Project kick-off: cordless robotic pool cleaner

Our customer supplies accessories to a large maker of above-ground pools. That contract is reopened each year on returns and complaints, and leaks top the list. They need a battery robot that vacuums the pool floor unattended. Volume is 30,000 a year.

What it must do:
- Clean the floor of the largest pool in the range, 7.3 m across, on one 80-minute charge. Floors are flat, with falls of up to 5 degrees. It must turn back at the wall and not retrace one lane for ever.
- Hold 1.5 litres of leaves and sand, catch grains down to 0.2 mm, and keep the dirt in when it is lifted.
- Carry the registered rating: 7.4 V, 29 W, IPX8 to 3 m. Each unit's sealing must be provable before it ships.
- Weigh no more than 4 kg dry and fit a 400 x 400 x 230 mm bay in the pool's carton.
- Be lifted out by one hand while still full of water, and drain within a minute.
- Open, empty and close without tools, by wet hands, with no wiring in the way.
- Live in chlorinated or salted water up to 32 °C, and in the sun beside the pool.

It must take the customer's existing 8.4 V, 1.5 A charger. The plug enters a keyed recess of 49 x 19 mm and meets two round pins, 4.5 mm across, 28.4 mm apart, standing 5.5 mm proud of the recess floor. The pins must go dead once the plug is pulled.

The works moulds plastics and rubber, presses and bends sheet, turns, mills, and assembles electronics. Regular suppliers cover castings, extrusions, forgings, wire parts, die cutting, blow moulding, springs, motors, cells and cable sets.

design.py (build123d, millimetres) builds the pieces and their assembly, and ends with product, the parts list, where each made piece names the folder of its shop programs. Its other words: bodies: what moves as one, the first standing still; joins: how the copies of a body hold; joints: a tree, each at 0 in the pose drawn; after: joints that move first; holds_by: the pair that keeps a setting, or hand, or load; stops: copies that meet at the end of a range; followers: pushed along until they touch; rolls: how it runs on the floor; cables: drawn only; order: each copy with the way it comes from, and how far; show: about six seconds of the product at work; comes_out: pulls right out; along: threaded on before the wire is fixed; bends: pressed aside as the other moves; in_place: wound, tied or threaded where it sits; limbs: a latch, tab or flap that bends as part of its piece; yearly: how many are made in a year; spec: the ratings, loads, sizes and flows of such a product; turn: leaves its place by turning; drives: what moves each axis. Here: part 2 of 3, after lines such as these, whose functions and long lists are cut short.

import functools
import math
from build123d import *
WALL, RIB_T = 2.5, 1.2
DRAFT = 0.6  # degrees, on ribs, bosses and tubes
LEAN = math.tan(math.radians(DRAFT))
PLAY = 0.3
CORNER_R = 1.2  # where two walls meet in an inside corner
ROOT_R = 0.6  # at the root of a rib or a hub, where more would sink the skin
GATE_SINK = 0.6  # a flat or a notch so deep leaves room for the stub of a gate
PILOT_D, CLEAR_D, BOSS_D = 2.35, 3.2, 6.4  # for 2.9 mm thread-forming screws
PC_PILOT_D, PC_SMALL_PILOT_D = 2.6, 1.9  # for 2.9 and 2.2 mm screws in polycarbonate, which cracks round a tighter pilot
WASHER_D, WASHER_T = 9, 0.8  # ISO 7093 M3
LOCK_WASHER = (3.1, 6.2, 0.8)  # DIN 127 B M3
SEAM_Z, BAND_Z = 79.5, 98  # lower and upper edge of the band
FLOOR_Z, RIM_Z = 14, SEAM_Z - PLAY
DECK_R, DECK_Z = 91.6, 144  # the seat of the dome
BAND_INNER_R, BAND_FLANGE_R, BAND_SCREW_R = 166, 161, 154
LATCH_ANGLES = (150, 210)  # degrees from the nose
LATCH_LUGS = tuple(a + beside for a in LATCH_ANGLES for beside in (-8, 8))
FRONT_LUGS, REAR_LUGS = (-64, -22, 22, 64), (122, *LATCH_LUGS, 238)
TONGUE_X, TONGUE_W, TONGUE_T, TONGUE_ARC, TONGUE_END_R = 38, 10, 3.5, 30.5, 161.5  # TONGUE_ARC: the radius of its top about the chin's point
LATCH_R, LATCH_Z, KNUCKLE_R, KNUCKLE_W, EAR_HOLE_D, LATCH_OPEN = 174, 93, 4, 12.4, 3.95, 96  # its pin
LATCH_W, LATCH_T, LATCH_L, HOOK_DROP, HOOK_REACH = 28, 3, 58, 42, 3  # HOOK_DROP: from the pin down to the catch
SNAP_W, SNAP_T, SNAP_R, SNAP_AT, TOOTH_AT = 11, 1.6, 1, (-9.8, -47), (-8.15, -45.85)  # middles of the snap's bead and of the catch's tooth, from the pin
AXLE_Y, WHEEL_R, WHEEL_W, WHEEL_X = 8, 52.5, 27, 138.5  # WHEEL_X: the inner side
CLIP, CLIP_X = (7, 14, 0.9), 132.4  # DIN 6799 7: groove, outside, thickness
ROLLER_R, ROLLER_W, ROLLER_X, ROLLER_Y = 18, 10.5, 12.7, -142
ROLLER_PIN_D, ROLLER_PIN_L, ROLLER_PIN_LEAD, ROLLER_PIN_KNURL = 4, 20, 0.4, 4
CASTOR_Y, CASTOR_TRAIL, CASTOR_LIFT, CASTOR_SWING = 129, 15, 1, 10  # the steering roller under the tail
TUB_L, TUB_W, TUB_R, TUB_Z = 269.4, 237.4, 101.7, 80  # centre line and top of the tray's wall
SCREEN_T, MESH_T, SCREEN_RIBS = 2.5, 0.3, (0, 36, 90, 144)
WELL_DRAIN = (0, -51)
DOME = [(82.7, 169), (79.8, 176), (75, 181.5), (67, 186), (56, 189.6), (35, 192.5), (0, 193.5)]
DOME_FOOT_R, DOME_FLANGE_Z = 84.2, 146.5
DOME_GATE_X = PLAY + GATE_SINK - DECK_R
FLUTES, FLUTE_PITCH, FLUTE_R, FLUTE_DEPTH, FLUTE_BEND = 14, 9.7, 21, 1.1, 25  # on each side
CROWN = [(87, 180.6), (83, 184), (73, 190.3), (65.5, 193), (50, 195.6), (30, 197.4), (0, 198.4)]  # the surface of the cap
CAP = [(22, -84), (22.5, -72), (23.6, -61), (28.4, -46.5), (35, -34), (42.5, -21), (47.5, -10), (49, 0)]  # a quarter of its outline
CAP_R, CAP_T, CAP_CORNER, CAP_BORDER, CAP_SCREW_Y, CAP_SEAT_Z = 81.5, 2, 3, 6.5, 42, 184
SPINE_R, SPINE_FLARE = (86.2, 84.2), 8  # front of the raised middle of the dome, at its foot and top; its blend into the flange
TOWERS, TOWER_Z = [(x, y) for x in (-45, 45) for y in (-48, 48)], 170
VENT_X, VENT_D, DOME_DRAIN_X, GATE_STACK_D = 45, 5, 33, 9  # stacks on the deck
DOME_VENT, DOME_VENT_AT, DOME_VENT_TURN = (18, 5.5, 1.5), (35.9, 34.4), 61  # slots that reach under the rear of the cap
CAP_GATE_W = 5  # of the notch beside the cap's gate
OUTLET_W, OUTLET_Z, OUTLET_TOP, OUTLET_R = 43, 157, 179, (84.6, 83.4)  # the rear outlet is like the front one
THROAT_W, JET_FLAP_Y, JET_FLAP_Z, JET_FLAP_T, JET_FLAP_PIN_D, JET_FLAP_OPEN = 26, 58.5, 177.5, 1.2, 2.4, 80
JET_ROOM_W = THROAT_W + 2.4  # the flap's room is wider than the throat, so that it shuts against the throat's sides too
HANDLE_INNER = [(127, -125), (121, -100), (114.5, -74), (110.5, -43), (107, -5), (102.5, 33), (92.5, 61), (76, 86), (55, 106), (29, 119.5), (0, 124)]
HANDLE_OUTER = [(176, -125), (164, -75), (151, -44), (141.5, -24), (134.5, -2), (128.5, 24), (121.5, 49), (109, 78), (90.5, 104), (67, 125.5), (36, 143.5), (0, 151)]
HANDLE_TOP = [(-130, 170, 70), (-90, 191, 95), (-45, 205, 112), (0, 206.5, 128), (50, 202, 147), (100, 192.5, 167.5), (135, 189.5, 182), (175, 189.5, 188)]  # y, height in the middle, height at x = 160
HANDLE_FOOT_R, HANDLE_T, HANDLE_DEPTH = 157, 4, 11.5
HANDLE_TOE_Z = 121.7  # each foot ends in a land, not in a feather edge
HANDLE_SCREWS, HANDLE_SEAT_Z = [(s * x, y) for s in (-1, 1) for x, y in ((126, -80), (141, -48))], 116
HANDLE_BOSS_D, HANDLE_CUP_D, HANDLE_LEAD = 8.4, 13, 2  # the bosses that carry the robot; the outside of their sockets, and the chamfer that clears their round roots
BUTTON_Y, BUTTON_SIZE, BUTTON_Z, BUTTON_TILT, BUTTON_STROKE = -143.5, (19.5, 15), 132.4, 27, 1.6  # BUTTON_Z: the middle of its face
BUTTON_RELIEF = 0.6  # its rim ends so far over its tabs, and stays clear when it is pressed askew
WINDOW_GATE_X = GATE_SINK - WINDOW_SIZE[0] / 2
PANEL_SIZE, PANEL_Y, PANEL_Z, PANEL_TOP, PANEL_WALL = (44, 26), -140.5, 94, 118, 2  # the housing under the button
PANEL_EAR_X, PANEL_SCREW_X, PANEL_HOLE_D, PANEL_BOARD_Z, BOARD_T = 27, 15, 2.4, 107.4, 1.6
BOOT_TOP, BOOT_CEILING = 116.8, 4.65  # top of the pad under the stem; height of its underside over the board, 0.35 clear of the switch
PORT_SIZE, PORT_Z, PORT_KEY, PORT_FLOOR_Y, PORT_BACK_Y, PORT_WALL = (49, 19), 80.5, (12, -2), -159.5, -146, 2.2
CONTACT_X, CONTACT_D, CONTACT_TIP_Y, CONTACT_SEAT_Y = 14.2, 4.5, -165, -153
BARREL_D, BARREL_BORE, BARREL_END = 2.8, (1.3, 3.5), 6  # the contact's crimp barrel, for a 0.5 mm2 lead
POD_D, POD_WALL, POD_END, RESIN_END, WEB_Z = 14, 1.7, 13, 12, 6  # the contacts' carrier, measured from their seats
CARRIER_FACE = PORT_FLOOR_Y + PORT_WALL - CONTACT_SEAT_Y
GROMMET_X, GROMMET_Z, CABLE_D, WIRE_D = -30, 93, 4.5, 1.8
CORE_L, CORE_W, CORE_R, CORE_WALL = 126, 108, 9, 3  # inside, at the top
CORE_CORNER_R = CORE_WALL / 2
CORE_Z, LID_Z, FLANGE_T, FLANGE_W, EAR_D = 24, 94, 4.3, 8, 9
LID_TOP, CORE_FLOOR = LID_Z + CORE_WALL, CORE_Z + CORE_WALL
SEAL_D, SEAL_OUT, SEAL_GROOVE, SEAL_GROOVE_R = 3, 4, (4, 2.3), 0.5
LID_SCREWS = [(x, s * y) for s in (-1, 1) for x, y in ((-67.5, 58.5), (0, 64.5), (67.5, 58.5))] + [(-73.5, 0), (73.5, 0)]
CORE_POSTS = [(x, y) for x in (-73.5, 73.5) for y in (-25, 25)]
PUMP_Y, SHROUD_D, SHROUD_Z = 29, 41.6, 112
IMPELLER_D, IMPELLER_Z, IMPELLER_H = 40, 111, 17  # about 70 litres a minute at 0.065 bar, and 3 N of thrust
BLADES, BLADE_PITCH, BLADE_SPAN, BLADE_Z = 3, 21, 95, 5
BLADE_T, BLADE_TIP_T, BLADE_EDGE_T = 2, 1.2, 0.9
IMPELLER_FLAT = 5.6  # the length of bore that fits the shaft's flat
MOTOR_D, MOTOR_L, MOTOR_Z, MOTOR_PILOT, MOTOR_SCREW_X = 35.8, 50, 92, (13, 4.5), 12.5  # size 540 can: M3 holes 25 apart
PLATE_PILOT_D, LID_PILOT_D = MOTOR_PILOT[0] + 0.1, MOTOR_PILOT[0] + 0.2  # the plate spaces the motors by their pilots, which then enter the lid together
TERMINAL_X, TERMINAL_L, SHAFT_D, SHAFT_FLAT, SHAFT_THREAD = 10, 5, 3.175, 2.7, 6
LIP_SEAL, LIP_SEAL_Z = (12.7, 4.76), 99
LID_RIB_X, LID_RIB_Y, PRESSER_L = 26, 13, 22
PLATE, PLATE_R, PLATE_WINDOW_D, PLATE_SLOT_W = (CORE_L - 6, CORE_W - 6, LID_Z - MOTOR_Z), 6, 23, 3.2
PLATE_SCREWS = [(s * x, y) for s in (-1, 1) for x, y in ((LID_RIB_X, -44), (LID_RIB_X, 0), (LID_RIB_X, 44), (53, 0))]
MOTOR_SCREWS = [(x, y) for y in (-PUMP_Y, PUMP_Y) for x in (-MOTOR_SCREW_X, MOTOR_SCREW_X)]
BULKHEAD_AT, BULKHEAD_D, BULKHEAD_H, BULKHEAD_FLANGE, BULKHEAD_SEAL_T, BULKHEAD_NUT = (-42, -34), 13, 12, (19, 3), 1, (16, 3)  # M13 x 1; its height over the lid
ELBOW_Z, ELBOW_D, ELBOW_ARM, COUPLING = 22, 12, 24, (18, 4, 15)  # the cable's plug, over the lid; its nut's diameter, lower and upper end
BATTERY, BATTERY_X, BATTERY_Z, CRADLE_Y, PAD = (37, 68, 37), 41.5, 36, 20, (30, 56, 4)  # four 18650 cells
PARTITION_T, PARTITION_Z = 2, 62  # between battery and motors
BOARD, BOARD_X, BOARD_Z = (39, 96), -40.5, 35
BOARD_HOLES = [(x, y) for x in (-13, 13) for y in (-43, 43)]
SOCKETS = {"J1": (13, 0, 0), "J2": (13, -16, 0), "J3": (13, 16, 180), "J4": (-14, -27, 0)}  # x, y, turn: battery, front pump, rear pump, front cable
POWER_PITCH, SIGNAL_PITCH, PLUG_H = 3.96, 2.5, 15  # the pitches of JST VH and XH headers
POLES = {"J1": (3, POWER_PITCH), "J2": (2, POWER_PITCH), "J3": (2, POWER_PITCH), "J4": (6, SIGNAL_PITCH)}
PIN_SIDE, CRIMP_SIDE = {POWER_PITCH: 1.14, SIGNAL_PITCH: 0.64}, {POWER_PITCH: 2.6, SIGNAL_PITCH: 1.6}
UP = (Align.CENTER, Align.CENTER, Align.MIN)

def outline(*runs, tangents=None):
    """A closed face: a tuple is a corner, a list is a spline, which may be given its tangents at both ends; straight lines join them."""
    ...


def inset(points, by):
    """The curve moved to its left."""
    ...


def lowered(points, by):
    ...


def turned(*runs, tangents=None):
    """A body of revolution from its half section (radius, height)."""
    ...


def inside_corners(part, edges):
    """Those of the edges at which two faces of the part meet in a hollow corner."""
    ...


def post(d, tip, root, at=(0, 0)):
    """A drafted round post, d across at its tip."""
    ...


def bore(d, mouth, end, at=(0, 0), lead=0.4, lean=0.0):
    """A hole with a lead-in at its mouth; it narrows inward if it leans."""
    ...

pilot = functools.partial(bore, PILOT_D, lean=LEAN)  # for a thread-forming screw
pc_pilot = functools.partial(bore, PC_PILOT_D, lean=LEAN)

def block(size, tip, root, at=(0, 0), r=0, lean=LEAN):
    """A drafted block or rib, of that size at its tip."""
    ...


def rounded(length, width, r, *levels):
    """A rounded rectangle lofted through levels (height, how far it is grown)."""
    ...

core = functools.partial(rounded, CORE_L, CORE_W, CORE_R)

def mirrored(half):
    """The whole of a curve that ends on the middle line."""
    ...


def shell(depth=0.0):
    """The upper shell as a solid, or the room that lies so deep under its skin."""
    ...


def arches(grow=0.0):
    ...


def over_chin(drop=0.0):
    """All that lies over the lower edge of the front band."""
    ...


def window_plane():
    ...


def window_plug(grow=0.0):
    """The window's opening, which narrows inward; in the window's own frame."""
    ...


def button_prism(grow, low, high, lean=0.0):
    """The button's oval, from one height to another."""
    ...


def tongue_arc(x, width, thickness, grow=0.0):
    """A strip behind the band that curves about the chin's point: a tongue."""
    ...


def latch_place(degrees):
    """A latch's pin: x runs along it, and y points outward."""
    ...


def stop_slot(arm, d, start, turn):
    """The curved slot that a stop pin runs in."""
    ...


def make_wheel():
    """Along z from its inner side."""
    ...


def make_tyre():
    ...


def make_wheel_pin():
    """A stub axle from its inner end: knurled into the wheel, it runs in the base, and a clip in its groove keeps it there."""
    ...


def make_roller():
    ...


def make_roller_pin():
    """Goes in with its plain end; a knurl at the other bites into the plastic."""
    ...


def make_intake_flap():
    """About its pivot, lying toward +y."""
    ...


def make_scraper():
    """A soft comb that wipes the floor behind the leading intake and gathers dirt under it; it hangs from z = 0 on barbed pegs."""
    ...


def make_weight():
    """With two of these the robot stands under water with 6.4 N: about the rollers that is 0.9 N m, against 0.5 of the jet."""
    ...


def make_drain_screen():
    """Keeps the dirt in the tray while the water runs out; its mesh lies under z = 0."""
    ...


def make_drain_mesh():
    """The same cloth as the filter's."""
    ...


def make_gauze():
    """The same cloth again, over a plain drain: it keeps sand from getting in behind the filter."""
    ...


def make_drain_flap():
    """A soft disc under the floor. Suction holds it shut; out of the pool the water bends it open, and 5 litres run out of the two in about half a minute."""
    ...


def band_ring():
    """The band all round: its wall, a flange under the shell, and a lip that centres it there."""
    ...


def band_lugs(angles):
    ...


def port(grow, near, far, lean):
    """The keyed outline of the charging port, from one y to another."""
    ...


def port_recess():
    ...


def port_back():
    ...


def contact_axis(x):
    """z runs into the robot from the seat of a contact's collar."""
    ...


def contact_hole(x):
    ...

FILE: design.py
@functools.cache
def make_front_band():
    with BuildPart() as band:
        add(band_ring())
        add(over_chin(), mode=Mode.INTERSECT)
        add(arches(), mode=Mode.SUBTRACT)
        add(band_lugs(FRONT_LUGS))
        add(port(PORT_WALL + 0.4, -170, PORT_BACK_Y, 1) & post(2 * BAND_INNER_R + 2, 50, BAND_Z))
        add([port_recess(), port_back()], mode=Mode.SUBTRACT)
        fillet([e for e in band.edges(Select.LAST) if math.hypot(e.center().X, e.center().Y) > BAND_INNER_R], 0.8)  # the port's rim
        # the contacts come through the port's floor, and their carrier is screwed on behind it
        add([contact_hole(x) for x in (-CONTACT_X, CONTACT_X)], mode=Mode.SUBTRACT)
        add(contact_axis(0) * post(BOSS_D, WEB_Z, CARRIER_FACE - 1))
        add(contact_axis(0) * pilot(WEB_Z, CARRIER_FACE), mode=Mode.SUBTRACT)
        # the tongues
        add([tongue_arc(x, TONGUE_W, TONGUE_T) & make_ring(2 * TONGUE_END_R, 2 * BAND_INNER_R + 2, BAND_Z) for x in (-TONGUE_X, TONGUE_X)])
    return band.part


def latch_ears():
    """Two lugs on the band take a latch's pin; about that pin."""
    top, wall = BAND_Z - LATCH_Z, BAND_INNER_R + 1.5 - LATCH_R
    with BuildPart() as ears:
        with BuildSketch(Plane.YZ):
            with BuildLine():
                Polyline((-2, -KNUCKLE_R - 0.2), (wall, -9), (wall, top), (KNUCKLE_R + 0.1, top), (KNUCKLE_R, 0))
                RadiusArc((KNUCKLE_R, 0), (0, -KNUCKLE_R), KNUCKLE_R)
                Line((0, -KNUCKLE_R), (-2, -KNUCKLE_R - 0.2))
            make_face()
        extrude(amount=ROLLER_PIN_L, both=True)
        add(block((ROLLER_PIN_L - 0.4, 30), -9, top), mode=Mode.INTERSECT)
        add(block((KNUCKLE_W + PLAY, 30), top + 1, -10), mode=Mode.SUBTRACT)
    return ears.part


def lug_gusset(degrees, x):
    """Under a lug, beside its screw: it leads a latch's pull into the shell."""
    with BuildPart() as gusset:
        with BuildSketch(Plane.YZ.offset(x)):
            Polygon((-BAND_SCREW_R, BAND_Z - 1), (-BAND_SCREW_R - 0.1, BAND_Z - WALL - 1), (-BAND_INNER_R - 1, SEAM_Z + 4), (-BAND_INNER_R - 1, BAND_Z - 1), align=None)
        extrude(amount=2, both=True)
        add(block((RIB_T, 40), SEAM_Z, BAND_Z, (x, -BAND_SCREW_R)), mode=Mode.INTERSECT)
    return gusset.part.rotate(Axis.Z, degrees)


@functools.cache
def make_rear_band(drilled=True):
    """From one wheel well round the tail to the other."""
    with BuildPart() as band:
        add(band_ring())
        with Locations((0, AXLE_Y, SEAM_Z)):
            Box(400, 200, 40, align=(Align.CENTER, Align.MIN, Align.MIN), mode=Mode.INTERSECT)
        add(arches(), mode=Mode.SUBTRACT)
        add(band_lugs(REAR_LUGS))
        add([lug_gusset(a, x) for a in LATCH_LUGS for x in (-3.7, 3.7)])
        add([latch_place(a) * latch_ears() for a in LATCH_ANGLES])
        if drilled:
            with Locations(*[latch_place(a) for a in LATCH_ANGLES]):
                Cylinder(EAR_HOLE_D / 2, 2 * ROLLER_PIN_L, rotation=(0, 90, 0), mode=Mode.SUBTRACT)
    return band.part


def make_latch():
    """About its pin, shut. The hook lies plumb under the pin and carries the base; the snap below it bends 0.5 mm over the catch's teeth, and lets go at about 10 N.
    The knuckle is tight on the pin, so that the latch stays up when it is open."""
    outer, inner, (y, z) = KNUCKLE_R, KNUCKLE_R - LATCH_T, SNAP_AT
    leaf = z - SNAP_R + SNAP_T / 2  # the snap's upper face
    with BuildPart() as latch:
        with BuildSketch(Plane.YZ):  # plate, hook, and the tab that a finger pulls
            Polygon((outer, -KNUCKLE_R - 0.7), (inner, -KNUCKLE_R - 0.7), (inner, -HOOK_DROP), (0.8 - HOOK_REACH, -HOOK_DROP), (-HOOK_REACH, -HOOK_DROP - 0.6), (-HOOK_REACH, -HOOK_DROP - 2),
                    (inner, -HOOK_DROP - 3.2), (inner, 6 - LATCH_L), (inner + 2, -LATCH_L), (outer + 1.6, -LATCH_L), (outer, 6 - LATCH_L), align=None)
        extrude(amount=LATCH_W / 2, both=True, taper=DRAFT)
        with BuildSketch(Plane.YZ):  # knuckle; its corner meets the band when the latch is open
            Circle(KNUCKLE_R)
            Polygon((0, KNUCKLE_R), (0, 0), (inner - 2, -KNUCKLE_R + 1), (inner, -KNUCKLE_R - 3), (outer, -KNUCKLE_R - 3), (outer, KNUCKLE_R), align=None)
        extrude(amount=KNUCKLE_W / 2, both=True, taper=DRAFT)
        with BuildSketch(Plane.YZ):  # snap
            Polygon((inner + 1, leaf), (y - SNAP_R, leaf), (y - SNAP_R, leaf - SNAP_T), (inner + 1, leaf - SNAP_T), align=None)
            with Locations(SNAP_AT):
                Circle(SNAP_R)
        extrude(amount=SNAP_W / 2, both=True, taper=DRAFT)
        Cylinder(ROLLER_PIN_D / 2 - 0.03, LATCH_W, rotation=(0, 90, 0), mode=Mode.SUBTRACT)
    return latch.part


CONTACT = [(0, CONTACT_TIP_Y - CONTACT_SEAT_Y), (CONTACT_D / 2 - 0.3, CONTACT_TIP_Y - CONTACT_SEAT_Y), (CONTACT_D / 2, CONTACT_TIP_Y - CONTACT_SEAT_Y + 0.3),
           (CONTACT_D / 2, 0), (3.2, 0), (3.5, 0.3), (3.5, 1.3), (3.2, 1.6), (BARREL_D / 2 + 0.3, 1.6), (BARREL_D / 2, 2.1), (BARREL_D / 2, BARREL_END),
           (BARREL_BORE[0] / 2, BARREL_END), (BARREL_BORE[0] / 2, BARREL_END - BARREL_BORE[1]), (0, BARREL_END - BARREL_BORE[1])]  # pin, collar, barrel that is crimped on the lead


def make_contact():
    with BuildPart() as contact:
        with BuildSketch(Plane.XZ):
            Polygon(*CONTACT, align=None)
        revolve(axis=Axis.Z)
    return contact.part


def pod_room(end=POD_END):
    """The hollow round a contact's collar and barrel."""
    return post(POD_D - 2 * POD_WALL, 0, end)


def make_contact_carrier():
    """Two pods on a web, along z from the contacts' seats. It belongs to the front harness, and comes off the band by one screw."""
    with BuildPart() as carrier:
        for x in (-CONTACT_X, CONTACT_X):
            add(Pos(x, 0) * turned((0, CARRIER_FACE), (4.4, CARRIER_FACE), (4.5, -2), (POD_D / 2 - 0.1, -2), (POD_D / 2 + 0.1, WEB_Z + 1), (POD_D / 2, POD_END), (0, POD_END)))
        with BuildSketch(Plane.XY.offset(WEB_Z)):
            Rectangle(2 * CONTACT_X, POD_D - 4)
            Circle(CLEAR_D / 2, mode=Mode.SUBTRACT)
        extrude(amount=WALL)
        for x in (-CONTACT_X, CONTACT_X):
            add([Pos(x, 0) * pod_room(), bore(CONTACT_D - 0.1, 0, -10, (x, 0), 0.3)], mode=Mode.SUBTRACT)
    return carrier.part


def make_port_potting():
    """Resin in a pod: it buries the crimp and 6 mm of the lead's insulation."""
    with BuildPart() as resin:
        add(pod_room(RESIN_END))
        add([make_contact(), post(WIRE_D + 0.1, 1, POD_END)], mode=Mode.SUBTRACT)
    return resin.part


def make_window():
    with BuildPart() as window:
        add(window_plug(-0.14))
        add(window_plane().to_local_coords(shell() - shell(WALL)), mode=Mode.INTERSECT)
        split(bisect_by=Plane.YZ.offset(WINDOW_GATE_X))  # the gate's stub lies in the glue beside this flat
    return window.part


def button_face(drop=0.0):
    """The plane of the button's top, which follows the shell."""
    return Plane((0, BUTTON_Y, BUTTON_Z - drop)).rotated((BUTTON_TILT, 0, 0))


def make_button():
    low = PANEL_TOP + BUTTON_STROKE
    with BuildPart() as button:
        add(button_prism(0.25, low + BUTTON_RELIEF, DECK_Z, -2 * LEAN))
        split(bisect_by=button_face(), keep=Keep.BOTTOM)
        fillet(button.faces().sort_by(Axis.Z)[-1].edges(), 0.9)
        add(button_prism(-1.35, low - 1, DECK_Z, -2 * LEAN).split(button_face(2.5), Keep.BOTTOM), mode=Mode.SUBTRACT)
        for size, tip in (((4, 1.1), BOOT_TOP), ((1.1, 4), BOOT_TOP), ((BUTTON_SIZE[0] - 2, 1.4), low + BUTTON_RELIEF + 0.5)):  # a cross stem bears on the boot
            add(block(size, tip, DECK_Z, (0, BUTTON_Y)).split(button_face(1.5), Keep.BOTTOM))
        with Locations(*[(s * (BUTTON_SIZE[0] / 2 + 0.5), BUTTON_Y, low) for s in (-1, 1)]):  # tabs end its stroke both ways
            Box(3.2, 5, 1.5, align=UP)
        with BuildSketch(button_face()):  # the sunk ring and bar that the finger feels
            add(stop_slot(4.2, 1.1, 125, 290))
            with Locations((0, 2.5)):
                SlotOverall(6, 1.1, rotation=90)
        extrude(amount=0.4, dir=(0, 0, -1), mode=Mode.SUBTRACT)
    return button.part


def panel_room(low=PANEL_Z, high=PANEL_TOP - PANEL_WALL):
    grow = lambda z: -PANEL_WALL - (z - PANEL_Z) * LEAN
    return Pos(0, PANEL_Y) * rounded(*PANEL_SIZE, 6, (low, grow(low)), (high, grow(high)))


def make_panel_housing():
    """A clear hood over the panel board, potted from below."""
    ceiling, board_top = PANEL_TOP - PANEL_WALL, PANEL_BOARD_Z + BOARD_T
    with BuildPart() as housing:
        add(Pos(0, PANEL_Y) * rounded(*PANEL_SIZE, 6, (PANEL_Z, -0.2), (PANEL_TOP, 0)))
        with BuildSketch(Plane.XY.offset(PANEL_TOP)), Locations((0, BUTTON_Y + 4)):
            SlotCenterToCenter(2 * PANEL_EAR_X, 9)
            with GridLocations(2 * PANEL_EAR_X, 0, 2, 1):
                Circle(CLEAR_D / 2, mode=Mode.SUBTRACT)
        extrude(amount=-WALL)
        add(panel_room(), mode=Mode.SUBTRACT)
        for x in (-PANEL_SCREW_X, PANEL_SCREW_X):
            add(post(4.8, board_top, ceiling + 1, (x, PANEL_Y)))
            add(bore(PC_SMALL_PILOT_D, board_top, ceiling, (x, PANEL_Y), 0.2), mode=Mode.SUBTRACT)
        add(bore(8, ceiling, PANEL_TOP + 1, (0, BUTTON_Y)), mode=Mode.SUBTRACT)
    return housing.part


def make_boot():
    """Seals the switch and returns the button; the board squeezes it against the ceiling. The switch clicks 0.8 mm into the stroke."""
    height, nub = PANEL_TOP - PANEL_WALL - PANEL_BOARD_Z - BOARD_T, BOOT_TOP - PANEL_BOARD_Z - BOARD_T
    with BuildPart() as boot:
        with BuildSketch(Plane.XZ):
            Polygon((0, BOOT_CEILING), (1.8, BOOT_CEILING), (2, height - 0.7), (4.2, height - 0.7), (5.4, height - 1.5), (5.6, 0), (7.6, 0), (7.4, height), (6.9, height + 0.9), (5.9, height + 0.9), (5.4, height),
                    (2.2, height), (2, nub), (0, nub), align=None)
        revolve(axis=Axis.Z)
    return boot.part


PANEL_BOARD = (PANEL_SIZE[0] - 2 * PANEL_WALL - 0.6, PANEL_SIZE[1] - 2 * PANEL_WALL - 0.6)
PANEL_CABLE, PANEL_LEADS = (0, PANEL_Y + 7), [(-CONTACT_X, PANEL_Y + 7), (CONTACT_X, PANEL_Y + 7)]


def make_panel_board():
    """Carries the switch and two lamps."""
    with BuildPart() as board:
        with BuildSketch():
            RectangleRounded(*PANEL_BOARD, 4)
            with GridLocations(2 * PANEL_SCREW_X, 0, 2, 1):
                Circle(PANEL_HOLE_D / 2, mode=Mode.SUBTRACT)
        extrude(amount=BOARD_T)
    return board.part


def make_panel_potting():
    """Resin under the panel board: the cable's cores fan out in its upper half, and the jacket's end is buried in the lower."""
    with BuildPart() as resin:
        add(panel_room(PANEL_Z + 0.5, PANEL_BOARD_Z))
        add([post(4.3, PANEL_BOARD_Z - 1.9, PANEL_BOARD_Z + 1, (x, PANEL_Y)) for x in (-PANEL_SCREW_X, PANEL_SCREW_X)], mode=Mode.SUBTRACT)
        add([post(d + 0.1, PANEL_BOARD_Z + 1, PANEL_Z, at) for d, at in [(CABLE_D, PANEL_CABLE), *[(WIRE_D, at) for at in PANEL_LEADS]]], mode=Mode.SUBTRACT)
    return resin.part


# ---------------------------------------------------------------- dome, cap, ducts and handle
def crown(drop=0.0):
    """All that lies under the cap's surface."""
    surface = lowered(CROWN, drop)
    return turned((0, 130), (95, 130), (95, surface[0][1] - 7), surface)


def cap_prism(grow, lean=0.0):
    """The cap's outline, which narrows toward both ends, grown so much at the height of the cap."""
    with BuildPart() as part:
        for z in (DECK_Z - 5, 205):
            quarter = [(CAP[0][0], -100), *CAP]
            side = inset(quarter + [(x, -y) for x, y in quarter[-2::-1]], -grow - (190 - z) * lean)
            with BuildSketch(Plane.XY.offset(z)):
                add(outline(side, [(-x, y) for x, y in side[::-1]]))
        loft(ruled=True)
    return part.part


def cap_blank(grow):
    """The cap seen from above, with its ends and their round corners."""
    with BuildPart() as blank:
        add(cap_prism(grow))
        Cylinder(CAP_R + grow, 420, mode=Mode.INTERSECT)
        fillet([e for e in blank.edges() if e.bounding_box().size.Z > 10 and abs(e.center().Y) > CAP_R / 2], CAP_CORNER + grow)
    return blank.part


@functools.cache
def dome_body(depth=0.0):
    """The dome with its raised middle as a solid, or the room that lies so deep under its skin."""
    low = DECK_Z - bool(depth)
    side = inset(DOME, 1.1 * depth)
    side[-1] = (0, side[-1][1])
    with BuildPart() as body:
        add(crown(1.7 * depth))
        add(turned((0, low), (SPINE_R[0] - depth, low), (SPINE_R[1] - depth, OUTLET_TOP + 3), (SPINE_R[1] - depth - 1, 205), (0, 205)), mode=Mode.INTERSECT)
        add(cap_prism(CAP_BORDER - depth, 0.04), mode=Mode.INTERSECT)
        if depth:
            fillet([e for e in body.edges() if e.bounding_box().max.Z > OUTLET_TOP and math.hypot(e.center().X, e.center().Y) > CAP[-1][0]], CORNER_R)
        else:
            fillet([e for e in body.edges() if e.bounding_box().min.Z > OUTLET_TOP and e.length > 100 and e.bounding_box().size.Y > 150], 4.5)
            fillet([e for e in body.edges() if e.bounding_box().size.Z > 20 and abs(e.center().Y) > 60], CAP_CORNER + 1)  # the corners beside the outlets
        add(turned((0, low), (DOME_FOOT_R - 1.25 * depth, low), side))
    return body.part


def outlet_window(side):
    """The opening that a duct looks out of."""
    with BuildPart() as part:
        with BuildSketch(Plane.XZ.offset(72)), Locations((0, (OUTLET_Z + OUTLET_TOP) / 2)):
            RectangleRounded(OUTLET_W + 0.3, OUTLET_TOP - OUTLET_Z + 0.1, 1)
        extrude(amount=50, taper=-1)
    return part.part.rotate(Axis.Z, 90 + 90 * side)


@functools.cache
def flute():
    """One scallop on the +x side: it runs up the dome's wall and fades out on its shoulder."""
    lean = (DOME[0][0] - DOME_FOOT_R) / (DOME[0][1] - DECK_Z)
    foot, knee = ((DOME_FOOT_R - FLUTE_DEPTH + lean * rise, DECK_Z + rise) for rise in (6, 21))
    with BuildPart() as part:
        with BuildLine(Plane.XZ) as path:
            Line(foot, knee)
            JernArc(knee, (lean, 1), FLUTE_BEND, 62)
        with BuildSketch(Plane(path.line @ 0, x_dir=(0, 1, 0), z_dir=path.line % 0)):
            Circle(FLUTE_R, align=(Align.CENTER, Align.MAX))
            Rectangle(13.6, 2.5, align=(Align.CENTER, Align.MAX), mode=Mode.INTERSECT)
        sweep(path=path.line)
    return part.part


def spine_foot():
    """Under each outlet the raised middle sweeps out to the flange's edge."""
    edge, r = (DECK_R - PLAY - 0.4, DOME_FLANGE_Z - 0.5), SPINE_R[0]
    sweep_out = [edge, (r + 1.7, DOME_FLANGE_Z + 0.9), (r + 0.2, DOME_FLANGE_Z + 3.2), (r - 1, DOME_FLANGE_Z + SPINE_FLARE)]
    return turned((0, DECK_Z + 1), (edge[0] + 0.1, DECK_Z + 1), sweep_out, (0, sweep_out[-1][1])) & block((2 * (CAP[0][0] + CAP_BORDER), 200), DOME_FLANGE_Z + SPINE_FLARE, DECK_Z, lean=0.2)


@functools.cache
def make_dome():
    with BuildPart() as inside:
        add([post(BOSS_D, TOWER_Z, 200, at) for at in TOWERS])
        for side in (-1, 1):
            add(post(10.6, CAP_SEAT_Z - 2, 200, (0, side * CAP_SCREW_Y)))
            for x in (-1, 1):  # ribs hold the ducts down and the flaps' pivots in
                add(block((1.8, 26), OUTLET_TOP, 200, (x * (THROAT_W / 2 + 1.3), side * (JET_FLAP_Y - 9))))
        add(dome_body(WALL / 4), mode=Mode.INTERSECT)
    spine = cap_prism(CAP_BORDER + 0.3, 0.04)
    flutes = [Rot(0, 0, side + (k - (FLUTES - 1) / 2) * FLUTE_PITCH) * flute() - spine for side in (0, 180) for k in range(FLUTES)]
    with BuildPart() as dome:
        add(dome_body())
        add(turned((0, DECK_Z), (DECK_R - PLAY, DECK_Z), (DECK_R - PLAY, DOME_FLANGE_Z - 0.7), (DOME_FOOT_R + 1.2, DOME_FLANGE_Z), (DOME_FOOT_R - 0.8, DOME_FLANGE_Z + 2), (0, DOME_FLANGE_Z + 2)))
        add(spine_foot())
        split(bisect_by=Plane.YZ.offset(DOME_GATE_X))  # a flat on the flange for the gate
        add(flutes, mode=Mode.SUBTRACT)
        add(dome_body(WALL), mode=Mode.SUBTRACT)
        add(inside.part)
        fillet([e for e in dome.edges(Select.NEW) if abs(e.center().X) > THROAT_W / 2 and e.bounding_box().size.Y > 20], ROOT_R)
        notches = block((2 * (CAP[-1][0] + 0.2 + GATE_SINK), CAP_GATE_W), CAP_SEAT_Z, 200, lean=0)
        add(cap_blank(0.2) + notches - crown(CAP_T), mode=Mode.SUBTRACT)  # bed of the cap, which goes in either way round
        add([outlet_window(side) for side in (-1, 1)], mode=Mode.SUBTRACT)
        add([pc_pilot(TOWER_Z, 182.5, at) for at in TOWERS], mode=Mode.SUBTRACT)
        for y in (-CAP_SCREW_Y, CAP_SCREW_Y):
            add([post(BOSS_D + PLAY, CAP_SEAT_Z, 200, (0, y)), bore(CLEAR_D, CAP_SEAT_Z - 2, CAP_SEAT_Z + 1, (0, y), 0.2)], mode=Mode.SUBTRACT)
        with BuildSketch(Plane.XY.offset(CROWN[-1][1])):  # the air leaves here as the robot sinks
            for side in (-1, 1):
                with Locations((side * DOME_VENT_AT[0], DOME_VENT_AT[1])):
                    RectangleRounded(*DOME_VENT, rotation=-side * DOME_VENT_TURN)
        extrude(amount=-9, taper=DRAFT, mode=Mode.SUBTRACT)
    return dome.part


@functools.cache
def make_cap():
    with BuildPart() as cap:
        add(crown())
        add(crown(CAP_T) + post(200, 120, 140), mode=Mode.SUBTRACT)
        add(cap_blank(0), mode=Mode.INTERSECT)
        for y in (-CAP_SCREW_Y, CAP_SCREW_Y):
            add(post(BOSS_D, CAP_SEAT_Z, 195.2, (0, y)))
            add(pilot(CAP_SEAT_Z, 194, (0, y)), mode=Mode.SUBTRACT)
    return cap.part


def passage(*sections):
    """A loft along -y through (distance from the middle, half width below, half width above, bottom, top)."""
    with BuildPart() as part:
        for far, below, above, low, high in sections:
            with BuildSketch(Plane.XZ.offset(far)):
                Polygon((-below, low), (below, low), (above, high), (-above, high), align=None)
        loft(ruled=True)
    return part.part


def nozzle_bore():
    """The throat, the sill and sides that the flap shuts on, and the flared mouth."""
    half, room, sill, mouth = THROAT_W / 2, JET_ROOM_W / 2, JET_FLAP_Y - JET_FLAP_T / 2, OUTLET_W / 2 - 1.7
    throat = passage((PUMP_Y, half - 0.4, half - 0.4, OUTLET_Z + 3.8, OUTLET_TOP - 2.4), (sill, half - 0.05, half - 0.05, OUTLET_Z + 3.5, OUTLET_TOP - 2.05))
    flare = passage((sill, room, room, OUTLET_Z + 2.2, OUTLET_TOP - 2), (JET_FLAP_Y + 3, room + 0.1, room + 0.1, OUTLET_Z + 2.1, OUTLET_TOP - 1.95),
                    (81, mouth, mouth, OUTLET_Z + 1.6, OUTLET_TOP - 1.6), (110, mouth + 3, mouth + 3, OUTLET_Z + 1, OUTLET_TOP - 1.1))
    return throat + flare


def flap_slot():
    """The flap drops in here; the slot's front edge stops it when it is open."""
    angle = math.radians(JET_FLAP_OPEN)
    reach = ((JET_FLAP_Z - OUTLET_TOP + 1.9) * math.sin(angle) + JET_FLAP_T / 2) / math.cos(angle)
    with BuildPart() as slot:
        with Locations((0, -JET_FLAP_Y + 0.7, OUTLET_TOP - 3)):
            Box(JET_ROOM_W - 0.2, reach + 0.7, 5, align=(Align.CENTER, Align.MAX, Align.MIN))
        with BuildSketch(Plane.YZ), Locations((-JET_FLAP_Y, JET_FLAP_Z + 2.1)):
            SlotCenterToCenter(4, JET_FLAP_PIN_D + 0.2, rotation=90)
        extrude(amount=THROAT_W, both=True)
    return slot.part


@functools.cache
def make_duct():
    """The front one, in place: an elbow from the shroud to the outlet."""
    r, half, room, mouth = SHROUD_D / 2, THROAT_W / 2 + 2.3, JET_ROOM_W / 2 + 2.3, OUTLET_W / 2
    with BuildPart() as duct:
        add(passage((PUMP_Y, half, half - 0.3, OUTLET_Z, OUTLET_TOP), (JET_FLAP_Y - 4, half, half - 0.3, OUTLET_Z, OUTLET_TOP),
                    (JET_FLAP_Y - 2, room, room - 0.3, OUTLET_Z, OUTLET_TOP), (JET_FLAP_Y + 3, room, room - 0.3, OUTLET_Z, OUTLET_TOP),
                    (81, mouth, mouth - 0.3, OUTLET_Z, OUTLET_TOP), (86, mouth + 0.2, mouth - 0.1, OUTLET_Z, OUTLET_TOP)))
        add(turned((0, OUTLET_Z), (OUTLET_R[0], OUTLET_Z), (OUTLET_R[1], OUTLET_TOP), (0, OUTLET_TOP)), mode=Mode.INTERSECT)
        for face, mode in ((outline((0, DECK_Z - 1), (r + 2.3, DECK_Z - 1), (r + 2.5, OUTLET_Z), (r + 2, OUTLET_TOP - 0.3), (0, OUTLET_TOP - 0.3)), Mode.ADD),
                           (outline((0, DECK_Z - 2), (r + 0.1, DECK_Z - 2), (r - 0.4, OUTLET_TOP - 2.6), (0, OUTLET_TOP - 2.6)), Mode.SUBTRACT)):
            with BuildSketch(Plane.XZ.offset(PUMP_Y)) as section:
                add(face)
                fillet(section.vertices().group_by(Axis.Y)[-1].sort_by(Axis.X)[-1], 10 if mode == Mode.ADD else 7.7)
            revolve(axis=Axis((0, -PUMP_Y, 0), (0, 0, 1)), mode=mode)
        add([nozzle_bore(), flap_slot()], mode=Mode.SUBTRACT)
    return duct.part


def make_jet_flap():
    """About its pivot, lying toward +y. The jet opens it, and suction shuts it while the other pump runs."""
    with BuildPart() as flap:
        Box(JET_ROOM_W - 0.8, JET_FLAP_Z - OUTLET_Z - 2.6, JET_FLAP_T, align=(Align.CENTER, Align.MIN, Align.CENTER))
        Cylinder(JET_FLAP_PIN_D / 2, JET_ROOM_W + 4, rotation=(0, 90, 0))
    return flap.part

@functools.cache
def vault(drop=0.0):
    """All that lies under the handle's top surface, which arches across the robot."""
    with BuildPart() as part:
        for y, middle, side in HANDLE_TOP:
            fall = (middle - side) * (180 / 160) ** 2
            with BuildSketch(Plane.XZ.offset(-y)):
                with BuildLine():
                    Bezier((-180, middle - drop - fall), (0, middle - drop + fall), (180, middle - drop - fall))
                    Polyline((180, middle - drop - fall), (180, 0), (-180, 0), (-180, middle - drop - fall))
                make_face()
        loft()
    return part.part


def handle_prism(depth=0.0):
    """The handle's horseshoe outline, drafted, so far inside its skin."""
    with BuildPart() as part:
        for z in (110, 210):
            by = depth + (z - 175) * 0.02
            inner, outer = inset(mirrored(HANDLE_INNER), -by), inset(mirrored(HANDLE_OUTER), by)
            with BuildSketch(Plane.XY.offset(z)):
                add(outline(inner, outer[::-1]))
        loft(ruled=True)
        add(turned((0, 100), (HANDLE_FOOT_R + 2 - depth, 100), (HANDLE_FOOT_R - 2 - depth, 140), (HANDLE_FOOT_R - 4 - depth, 215), (0, 215)), mode=Mode.INTERSECT)
    return part.part


@functools.cache
def make_handle():
    with BuildPart() as handle:
        add(handle_prism())
        add(vault(), mode=Mode.INTERSECT)
        fillet(handle.faces().sort_by(Axis.Z)[-1].edges(), 1.5)
        add(vault(HANDLE_DEPTH), mode=Mode.SUBTRACT)
        add(shell(), mode=Mode.SUBTRACT)
        split(bisect_by=Plane.XY.offset(HANDLE_TOE_Z))
        add(handle_prism(HANDLE_T) & vault(HANDLE_T + 0.3), mode=Mode.SUBTRACT)  # hollow from below
        add([post(HANDLE_BOSS_D, HANDLE_SEAT_Z, 160, at) & vault(HANDLE_T / 2) for at in HANDLE_SCREWS])
        fillet(handle.edges(Select.NEW), CORNER_R)
        add([pc_pilot(HANDLE_SEAT_Z, 160, at) & vault(HANDLE_T) for at in HANDLE_SCREWS], mode=Mode.SUBTRACT)
    return handle.part


# ---------------------------------------------------------------- sealed core and pumps
@functools.cache
def make_core_box():
    taper, flange_z = (LID_Z - CORE_Z) * math.tan(math.radians(1)), LID_Z - FLANGE_T
    in_walls = core((CORE_Z + 1, 0), (LID_Z, 1.2))
    with BuildPart() as box:
        add(core((CORE_Z, CORE_WALL - taper), (LID_Z, CORE_WALL)))
        fillet(box.edges().group_by(Axis.Z)[0], CORE_CORNER_R + CORE_WALL)
        add(core((flange_z, FLANGE_W - 0.1), (LID_Z, FLANGE_W)))
        fillet(inside_corners(box.part, box.edges(Select.LAST)), CORE_CORNER_R)
        add([post(EAR_D - 0.1, flange_z, LID_Z, at) for at in LID_SCREWS + CORE_POSTS])
        for x, y in LID_SCREWS:  # each boss is webbed to the wall, and holds the screen down
            outward = 45 * round(math.degrees(math.atan2(y, x)) / 45)
            add([post(BOSS_D + 0.4, TUB_Z + SCREEN_T, flange_z + 1, (x, y)), Location((x, y, 0), (0, 0, outward)) * block((9, 1.8), LID_Z - 9.5, flange_z + 1, (-4.5, 0))])
        add(core((CORE_FLOOR, -taper + 0.05), (LID_Z - 0.6, 0), (LID_Z, 0.5)), mode=Mode.SUBTRACT)
        add(block((PARTITION_T, CORE_W + 4), PARTITION_Z, CORE_FLOOR - 1, (BATTERY_X - (BATTERY[0] + PARTITION_T) / 2 - 0.4, 0)) & in_walls)
        inner = [e for e in box.edges() if e.center().Z < PARTITION_Z - 1 and in_walls.is_inside(e.center())]
        fillet(inside_corners(box.part, inner), CORE_CORNER_R)
        with BuildSketch(Plane.XY.offset(LID_Z)):  # groove of the seal
            for grow, mode in ((SEAL_OUT + SEAL_GROOVE[0] / 2, Mode.ADD), (SEAL_OUT - SEAL_GROOVE[0] / 2, Mode.SUBTRACT)):
                RectangleRounded(CORE_L + 2 * grow, CORE_W + 2 * grow, CORE_R + grow, mode=mode)
        extrude(amount=-SEAL_GROOVE[1], mode=Mode.SUBTRACT)
        fillet(box.edges(Select.LAST).group_by(Axis.Z)[0], SEAL_GROOVE_R)
        add([pilot(LID_Z, TUB_Z, at) for at in LID_SCREWS], mode=Mode.SUBTRACT)
        add([bore(CLEAR_D, LID_Z, flange_z - 1, at) for at in CORE_POSTS], mode=Mode.SUBTRACT)
        # ribs under the floor bear the water's pressure
        add([block((1.6, CORE_W - 10), CORE_Z - 6, CORE_Z + 1, (x, 0)) for x in (-32, 0, 32)])
        add([block((CORE_L - 10, 1.6), CORE_Z - 6, CORE_Z + 1, (0, y)) for y in (-18, 18)])
        # the battery lies over the level of the board's leak pads, in a bay whose partition and end ribs are tied to the walls
        with BuildPart(mode=Mode.PRIVATE) as bay:
            add([block((BATTERY[0] + 6, 1.8), BATTERY_Z + 16, CORE_FLOOR - 1, (BATTERY_X + 2, y)) for y in (-CRADLE_Y, CRADLE_Y)])
            add(block((BATTERY[0] + 10.3, BATTERY[1]), BATTERY_Z, PARTITION_Z, (BATTERY_X - 5, 0), lean=0.02), mode=Mode.SUBTRACT)
            add([block((1.6, 22), PARTITION_Z, CORE_FLOOR - 1, (BATTERY_X + x, s * (BATTERY[1] / 2 + 11.4))) for x in (-9, 9) for s in (-1, 1)])
            add(in_walls, mode=Mode.INTERSECT)
        add(bay.part)
        for x, y in BOARD_HOLES:
            add(post(BOSS_D, BOARD_Z, CORE_FLOOR - 1, (BOARD_X + x, y)))
            add(pilot(BOARD_Z, CORE_FLOOR - 0.5, (BOARD_X + x, y)), mode=Mode.SUBTRACT)
    return box.part


@functools.cache
def make_core_lid():
    """The shaft seals' lips face the water, so they lift and let gas out, though perhaps too slowly for a venting cell."""
    pilot_top, tower_top = MOTOR_Z + MOTOR_PILOT[1] + PLAY, LIP_SEAL_Z + LIP_SEAL[1] + 0.7
    with BuildPart() as lid:
        with BuildSketch(Plane.XY.offset(LID_Z)):
            RectangleRounded(CORE_L + 2 * FLANGE_W, CORE_W + 2 * FLANGE_W, CORE_R + FLANGE_W)
            with Locations(*LID_SCREWS, *CORE_POSTS):
                Circle(EAR_D / 2)
        extrude(amount=CORE_WALL)
        add(core((LID_Z - 3, -0.7), (LID_Z - 2, -0.25), (LID_Z, -0.2)) - core((LID_Z - 3, -1.8), (LID_Z, -1.9)))  # spigot
        add(core((LID_TOP - 1, 2.6), (LID_TOP + 7, 2.5)) - core((LID_TOP - 1, 0.7), (LID_TOP + 7, 0.8)))  # a rim keeps the seal squeezed between the screws
        add([block((1.6, CORE_W + 3), LID_TOP + 6, LID_TOP - 1, (x, 0)) for x in (-LID_RIB_X, LID_RIB_X)])
        add([block((CORE_L + 3, 1.6), LID_TOP + 6, LID_TOP - 1, (0, y)) for y in (-LID_RIB_Y, LID_RIB_Y)])
        add([block((PRESSER_L, 1.6), BATTERY_Z + BATTERY[2] + PAD[2] - 1.2, LID_Z + 1, (BATTERY_X, y)) for y in (-CRADLE_Y, CRADLE_Y)])  # these hold the battery down
        for at in PLATE_SCREWS:  # blind, so that no screw pierces the lid
            add(post(BOSS_D, LID_TOP + 7.5, LID_TOP - 1, at))
            add(pilot(LID_Z, LID_TOP + 5.4, at), mode=Mode.SUBTRACT)
        for at in MOTOR_SCREWS:  # room for their heads
            add(post(11.4, LID_TOP + 3, LID_TOP - 1, at))
            add(post(7.2, LID_Z + 3.7, LID_Z - 1, at), mode=Mode.SUBTRACT)
        for y in (-PUMP_Y, PUMP_Y):  # one tower centres the motor by its pilot and seats the lip seal
            add(post(LIP_SEAL[0] + 4, tower_top, LID_TOP - 1, (0, y)))
            add([bore(LID_PILOT_D, LID_Z, pilot_top, (0, y)), bore(5, pilot_top, LIP_SEAL_Z + 1, (0, y)), bore(LIP_SEAL[0] - 0.1, tower_top, LIP_SEAL_Z, (0, y), 0.6, LEAN)], mode=Mode.SUBTRACT)
        add([bore(CLEAR_D, LID_TOP, LID_Z - 1, at, 0.2) for at in LID_SCREWS + CORE_POSTS], mode=Mode.SUBTRACT)
        add(bore(BULKHEAD_D + 0.2, LID_Z, LID_TOP + 1, BULKHEAD_AT, 0.3), mode=Mode.SUBTRACT)
    return lid.part


def make_lid_seal():
    """Round cord, drawn free: the lid squeezes it by 23%."""
    with BuildSketch() as line:
        RectangleRounded(CORE_L + 2 * SEAL_OUT, CORE_W + 2 * SEAL_OUT, CORE_R + SEAL_OUT)
    path = line.wire()
    with BuildPart() as seal:
        with BuildSketch(Plane(path @ 0, z_dir=path % 0)):
            Circle(SEAL_D / 2)
        sweep(path=path)
    return seal.part


def make_motor_plate():
    """Carries both motors and spreads their 9 W over the lid, which the pumped water washes: 1.5 K/W, so the plate stays at 42 C and the cans near 60 C in a 28 C pool."""
    with BuildPart() as plate:
        with BuildSketch():
            RectangleRounded(*PLATE[:2], PLATE_R)
            with Locations((0, -PUMP_Y), (0, PUMP_Y)):
                Circle(PLATE_PILOT_D / 2, mode=Mode.SUBTRACT)
            with Locations(*MOTOR_SCREWS, *PLATE_SCREWS):
                Circle(1.7, mode=Mode.SUBTRACT)
            with Locations(BULKHEAD_AT):
                Circle(PLATE_WINDOW_D / 2, mode=Mode.SUBTRACT)
            with Locations((BATTERY_X, -CRADLE_Y), (BATTERY_X, CRADLE_Y)):
                SlotCenterToCenter(PRESSER_L, PLATE_SLOT_W, mode=Mode.SUBTRACT)
        extrude(amount=PLATE[2])
    return plate.part


def blade(sections=9):
    """A helicoid that thins toward its tip and both edges. It lifts the water when it turns clockwise from above."""
    with BuildPart() as part:
        for k in range(sections):
            along = k / (sections - 1)
            z = BLADE_Z + BLADE_PITCH * BLADE_SPAN / 360 * along
            root, tip = ((BLADE_EDGE_T + (t - BLADE_EDGE_T) * 4 * along * (1 - along)) / 2 for t in (BLADE_T, BLADE_TIP_T))
            with BuildSketch(Plane.XZ.rotated((0, 0, BLADE_SPAN * along))):
                Polygon((3.5, z - root), (IMPELLER_D / 2, z - tip), (IMPELLER_D / 2, z + tip), (3.5, z + root), align=None)
        loft()
    return part.part


@functools.cache
def make_impeller():
    with BuildPart() as impeller:
        with BuildSketch(Plane.XZ):
            Polygon((0, 0), (4.3, 0), (4.7, 3), (4.55, IMPELLER_H - 4), (3.6, IMPELLER_H), (0, IMPELLER_H), align=None)
        revolve(axis=Axis.Z)
        add([Rot(0, 0, k * 360 / BLADES) * blade() for k in range(BLADES)])
        with BuildSketch():  # the flat in the bore takes the torque; the water presses it onto the end of the shaft's flat, so the nut need only touch
            Circle(SHAFT_D / 2 + 0.03)
            with Locations((SHAFT_FLAT - SHAFT_D / 2 + 0.03, 0)):
                Rectangle(2, 4, align=(Align.MIN, Align.CENTER), mode=Mode.SUBTRACT)
        extrude(amount=IMPELLER_FLAT, mode=Mode.SUBTRACT)
        add(post(SHAFT_D + 0.1, IMPELLER_FLAT, IMPELLER_H), mode=Mode.SUBTRACT)
    return impeller.part


def make_battery_pad():
    with BuildPart() as pad:
        with BuildSketch():
            RectangleRounded(*PAD[:2], 3)
        extrude(amount=PAD[2])
    return pad.part


def make_main_board():
    with BuildPart() as board:
        with BuildSketch():
            RectangleRounded(*BOARD, 4)
            with Locations(*BOARD_HOLES):
                Circle(CLEAR_D / 2, mode=Mode.SUBTRACT)
            for name, (poles, pitch) in POLES.items():  # for the sockets' pins
                with Locations(SOCKETS[name][:2]), GridLocations(0, pitch, 1, poles):
                    Circle(0.745 * PIN_SIDE[pitch], mode=Mode.SUBTRACT)
        extrude(amount=BOARD_T)
    return board.part


# ---------------------------------------------------------------- bought parts
def make_motor():
    with BuildPart() as motor:
        Cylinder(MOTOR_D / 2, MOTOR_L, align=(Align.CENTER, Align.CENTER, Align.MAX))
        fillet(motor.edges().filter_by(GeomType.CIRCLE), 1.2)
        Cylinder(MOTOR_PILOT[0] / 2, MOTOR_PILOT[1], align=UP)
        add(post(10, -MOTOR_L - 4, -MOTOR_L))
        with Locations((-TERMINAL_X, 0, -MOTOR_L - TERMINAL_L), (TERMINAL_X, 0, -MOTOR_L - TERMINAL_L)):
            Box(3.8, 0.5, TERMINAL_L, align=UP)
        with Locations((-MOTOR_SCREW_X, 0), (MOTOR_SCREW_X, 0)):
            Cylinder(1.5, 10, mode=Mode.SUBTRACT)
        with Locations((0, 0, -MOTOR_L + 4)):
            Cylinder(SHAFT_D / 2 + 0.03, 60, align=UP, mode=Mode.SUBTRACT)
    return motor.part


def make_motor_shaft():
    """Long, stainless, with a flat for the impeller and an M3 end."""
    seat, top = IMPELLER_Z - MOTOR_Z, IMPELLER_Z + IMPELLER_H - MOTOR_Z
    with BuildPart() as shaft:
        with BuildSketch(Plane.XZ):
            Polygon((0, 4.1 - MOTOR_L), (SHAFT_D / 2, 4.1 - MOTOR_L), (SHAFT_D / 2, top - 1), (1.5, top - 0.8), (1.5, top + SHAFT_THREAD - 0.4), (1.1, top + SHAFT_THREAD), (0, top + SHAFT_THREAD), align=None)
        revolve(axis=Axis.Z)
        with Locations((SHAFT_FLAT - SHAFT_D / 2, 0, seat)):
            Box(2, 4, 30, align=(Align.MIN, Align.CENTER, Align.MIN), mode=Mode.SUBTRACT)
    return shaft.part


def make_ring(inside, outside, height):
    with BuildPart() as ring:
        Cylinder(outside / 2, height, align=UP)
        Cylinder(inside / 2, height, align=UP, mode=Mode.SUBTRACT)
    return ring.part


def make_lock_washer():
    """Split; drawn flat, as it is when tight."""
    with BuildPart() as washer:
        add(make_ring(*LOCK_WASHER))
        Box(0.5, LOCK_WASHER[1], 2, align=(Align.CENTER, Align.MIN, Align.CENTER), mode=Mode.SUBTRACT)
    return washer.part


def make_lip_seal():
    """Two lips with grease between them; the sprung one faces the water."""
    r, out, w = SHAFT_D / 2, LIP_SEAL[0] / 2, LIP_SEAL[1]
    with BuildPart() as seal:
        with BuildSketch(Plane.XZ):
            Polygon((out - 0.3, 0), (out, 0.4), (out, w), (out - 1.2, w), (out - 1.2, 1.4), (r + 1.6, 1.4),
                    (r + 1.8, w - 0.3), (r + 1, w - 0.3), (r, w - 1.3), (r, w - 1.6), (r + 0.8, 1.3), (r, 0.6), (r, 0.3), (r + 1, 0), align=None)
        revolve(axis=Axis.Z)
    return seal.part


def make_battery():
    with BuildPart() as pack:
        with BuildSketch(Plane.XZ):
            RectangleRounded(BATTERY[0], BATTERY[2], 9.2, align=(Align.CENTER, Align.MIN))
        extrude(amount=BATTERY[1] / 2, both=True)
    return pack.part


def make_desiccant():
    with BuildPart() as bag:
        Box(30, 12, 6, align=UP)
        fillet(bag.edges(), 2)
    return bag.part


def make_bulkhead_socket():
    """Goes in from inside, with z = 0 on the lid's top; its leads are potted into it, so that no water creeps along them."""
    seat = -CORE_WALL - BULKHEAD_SEAL_T
    with BuildPart() as socket:
        with BuildSketch(Plane.XY.offset(seat)):
            Circle(BULKHEAD_FLANGE[0] / 2)
            Rectangle(BULKHEAD_FLANGE[0] - 2, BULKHEAD_FLANGE[0], mode=Mode.INTERSECT)
        extrude(amount=-BULKHEAD_FLANGE[1])
        with Locations((0, 0, seat - 8)):
            Cylinder(BULKHEAD_D / 2, BULKHEAD_H + 8 - seat, align=UP)
        chamfer(socket.edges().group_by(Axis.Z)[-1], 0.5)
        add(bulkhead_key(0.05), mode=Mode.SUBTRACT)
    return socket.part


def bulkhead_key(grow=0.0):
    """The plug's keyed nose."""
    with BuildPart() as nose:
        with BuildSketch(Plane.XY.offset(COUPLING[1] - grow)):
            Circle(4.5 + grow)
            Rectangle(1.5 + 2 * grow, 5.2 + grow, align=(Align.CENTER, Align.MIN))
        extrude(amount=BULKHEAD_H)
    return nose.part


def make_bulkhead_nut():
    with BuildPart() as nut:
        with BuildSketch():
            RegularPolygon(BULKHEAD_NUT[0] / 2, 6, major_radius=False)
            Circle(BULKHEAD_D / 2, mode=Mode.SUBTRACT)
        extrude(amount=BULKHEAD_NUT[1])
    return nut.part


def make_cable_plug():
    """Moulded onto the front cable, which leaves toward -y; its coupling nut is drawn as one with it"""
    d, low, high = COUPLING
    with BuildPart() as plug:
        with BuildSketch(Plane.XY.offset(low)):
            Circle(d / 2)
            with PolarLocations(d / 2, 12):
                Circle(0.8, mode=Mode.SUBTRACT)
        extrude(amount=high - low)
        Cylinder(BULKHEAD_D / 2, BULKHEAD_H, align=UP, mode=Mode.SUBTRACT)
        add(bulkhead_key())
        add(post(ELBOW_D + 1, ELBOW_Z + ELBOW_D / 2 + 0.5, high - 1))
        add(Location((0, 0, ELBOW_Z), (90, 0, 0)) * turned((0, 0), (ELBOW_D / 2, 0), (ELBOW_D / 2, ELBOW_ARM / 2), (CABLE_D / 2 + 1.2, ELBOW_ARM), (0, ELBOW_ARM)))
    return plug.part


def make_clip():
    with BuildPart() as clip:
        with BuildSketch():
            Circle(CLIP[1] / 2)
            Circle(CLIP[0] / 2, mode=Mode.SUBTRACT)
            Polygon((-0.42 * CLIP[0], 0), (-0.42 * CLIP[0], -2.5), (-0.3 * CLIP[1], -CLIP[1] / 2), (0.3 * CLIP[1], -CLIP[1] / 2), (0.42 * CLIP[0], -2.5), (0.42 * CLIP[0], 0), align=None, mode=Mode.SUBTRACT)
        extrude(amount=CLIP[2])
    return clip.part


def make_nut():
    """M3, with a nylon insert."""
    with BuildPart() as nut:
        with BuildSketch():
            RegularPolygon(2.75, 6, major_radius=False)
        extrude(amount=2.4)
        add(turned((0, 2.4), (2.6, 2.4), (2.6, 3.6), (2.2, 4), (0, 4)))
        Cylinder(1.5, 20, mode=Mode.SUBTRACT)
    return nut.part


RUBBER_GROMMET_HOLE = 8  # hole in the panel
RUBBER_GROMMET_T = 1.5  # panel thickness
RUBBER_GROMMET_BORE = 5  # bore, for the cable
RUBBER_GROMMET_OD = 12  # flange diameter
RUBBER_GROMMET_F = 1.8  # flange thickness, each side
RUBBER_GROMMET_H = 5.1  # height over all
RUBBER_GROMMET_SKIN = 0  # skin that closes the bore at the outer face, 0 if open


def make_rubber_grommet_grommet():
    with BuildPart() as grommet:
        with Locations((0, 0, RUBBER_GROMMET_F / 2), (0, 0, -RUBBER_GROMMET_T - RUBBER_GROMMET_F / 2)):
            Cylinder(RUBBER_GROMMET_OD / 2, RUBBER_GROMMET_F)
        fillet(grommet.edges(), 0.4 * RUBBER_GROMMET_F)
        with Locations((0, 0, -RUBBER_GROMMET_T / 2)):
            Cylinder(RUBBER_GROMMET_HOLE / 2, RUBBER_GROMMET_T)  # the groove that the panel sits in
        with Locations((0, 0, RUBBER_GROMMET_F - RUBBER_GROMMET_SKIN)):
            Cylinder(RUBBER_GROMMET_BORE / 2, RUBBER_GROMMET_H - RUBBER_GROMMET_SKIN, align=(Align.CENTER, Align.CENTER, Align.MAX), mode=Mode.SUBTRACT)
        rims = grommet.edges().filter_by(GeomType.CIRCLE).filter_by(lambda e: abs(e.radius - RUBBER_GROMMET_BORE / 2) < 0.01).sort_by(Axis.Z)
        fillet(rims[:1] if RUBBER_GROMMET_SKIN else rims, 0.2 * RUBBER_GROMMET_F)
    return grommet.part


def pole_places(poles, pitch):
    """The poles of a connector lie along y."""
    return [Pos(0, (k - (poles - 1) / 2) * pitch) for k in range(poles)]


def make_pin(pitch):
    with BuildPart() as pin:
        with Locations((0, 0, -BOARD_T - 1.5)):
            Box(PIN_SIDE[pitch], PIN_SIDE[pitch], 10.6, align=UP)
    return pin.part


def make_crimp(pitch):
    with BuildPart() as crimp:
        with Locations((0, 0, 2)):
            Box(CRIMP_SIDE[pitch], CRIMP_SIDE[pitch], PLUG_H - 2, align=UP)
        add(make_pin(pitch), mode=Mode.SUBTRACT)
    return crimp.part


def make_socket(poles, pitch):
    """A shrouded header; the slot keys the plug."""
    with BuildPart() as socket:
        Box(pitch + 3.5, (poles - 1) * pitch + 5, 8, align=UP)
        with Locations((0, 0, 2)):
            Box(pitch + 1.9, (poles - 1) * pitch + 3.4, 6, align=UP, mode=Mode.SUBTRACT)
            Box(2 * pitch, 1.6, 6, align=(Align.MIN, Align.CENTER, Align.MIN), mode=Mode.SUBTRACT)
        add([place * make_pin(pitch) for place in pole_places(poles, pitch)], mode=Mode.SUBTRACT)
    return socket.part


def make_plug(poles, pitch):
    with BuildPart() as plug:
        with Locations((0, 0, 2)):
            Box(pitch + 1.92, (poles - 1) * pitch + 3.42, PLUG_H - 2, align=UP)
            Box(pitch / 2 + 1.7, 1.4, PLUG_H - 2, align=(Align.MIN, Align.CENTER, Align.MIN))
        with Locations((0, 0, PLUG_H - 1.5)):
            Box(pitch + 3, (poles - 1) * pitch + 5, 1.5, align=UP)
        with Locations(*pole_places(poles, pitch)):
            Box(CRIMP_SIDE[pitch], CRIMP_SIDE[pitch], PLUG_H, align=UP, mode=Mode.SUBTRACT)
    return plug.part


def make_screw(d, length, head_d, head_h, point):
    """Pan head with a cross recess; it bears on z = 0 and points to -z."""
    with BuildPart() as screw:
        tip = d * (0.1 if point > 1 else 0.38)
        add(turned((0, -length), (tip, -length), (d / 2, point - length), (d / 2, 0), (head_d / 2, 0), [(head_d / 2, 0.5 * head_h), (0.44 * head_d, 0.82 * head_h), (0.31 * head_d, head_h)], (0, head_h)))
        with Locations((0, 0, head_h)):
            Box(0.55 * head_d, 0.12 * head_d, head_h, mode=Mode.SUBTRACT)
            Box(0.12 * head_d, 0.55 * head_d, head_h, mode=Mode.SUBTRACT)
    return screw.part


def make_tapping_screw(d, length):
    return make_screw(d, length, 1.9 * d, 0.83 * d, 0.8 * d)


# ---------------------------------------------------------------- where the copies stand
SIDES = (-1, 1)
PUMPS = [-PUMP_Y, PUMP_Y]
AXLES = [Location((s * WHEEL_X, AXLE_Y, WHEEL_R), (0, s * 90, 0)) for s in SIDES]
ROLLERS = [(-ROLLER_X, ROLLER_Y, ROLLER_R), (ROLLER_X, ROLLER_Y, ROLLER_R), (0, CASTOR_Y + CASTOR_TRAIL, ROLLER_R + CASTOR_LIFT)]
LATCHES = [latch_place(a) for a in LATCH_ANGLES]
VALVE_Z = FLOOR_Z + WALL + MESH_T
GAUZES = [(*WELL_DRAIN, FLOOR_Z + WALL), (-DOME_DRAIN_X, 0, DECK_Z), (DOME_DRAIN_X, 0, DECK_Z)]
BOARD_TOP = BOARD_Z + BOARD_T


def down(at, z):
    """A screw that goes in from above."""
    return Pos(at[0], at[1], z)


def up(at, z):
    """A screw that goes in from below."""
    return Location((at[0], at[1], z), (180, 0, 0))


def socket_place(name):
    x, y, turn = SOCKETS[name]
    return Location((BOARD_X + x, y, BOARD_TOP), (0, 0, turn))


def poles_of(name):
    return [socket_place(name) * place for place in pole_places(*POLES[name])]


if __name__ == "__main__":
    wheel, tyre, wheel_pin, roller, roller_pin = make_wheel(), make_tyre(), make_wheel_pin(), make_roller(), make_roller_pin()
    intake_flap, scraper, weight, duct, jet_flap = make_intake_flap(), make_scraper(), make_weight(), make_duct(), make_jet_flap()
    motor, shaft, impeller, lip_seal, latch, contact = make_motor(), make_motor_shaft(), make_impeller(), make_lip_seal(), make_latch(), make_contact()
    drain_screen, drain_mesh, drain_flap, gauze, resin = make_drain_screen(), make_drain_mesh(), make_drain_flap(), make_gauze(), make_port_potting()
    washer, lock_washer, clip, nut = make_ring(CLEAR_D, WASHER_D, WASHER_T), make_lock_washer(), make_clip(), make_nut()
    short, middle, long, longest = (make_tapping_screw(2.9, length) for length in (9.5, 13, 19, 25))
    small, motor_screw = make_tapping_screw(2.2, 6.5), make_screw(3, 6, 5.6, 2.4, 0.36)
    motor_socket, motor_plug = make_socket(*POLES["J2"]), make_plug(*POLES["J2"])
    power_pin, power_crimp, signal_pin, signal_crimp = make_pin(POWER_PITCH), make_crimp(POWER_PITCH), make_pin(SIGNAL_PITCH), make_crimp(SIGNAL_PITCH)
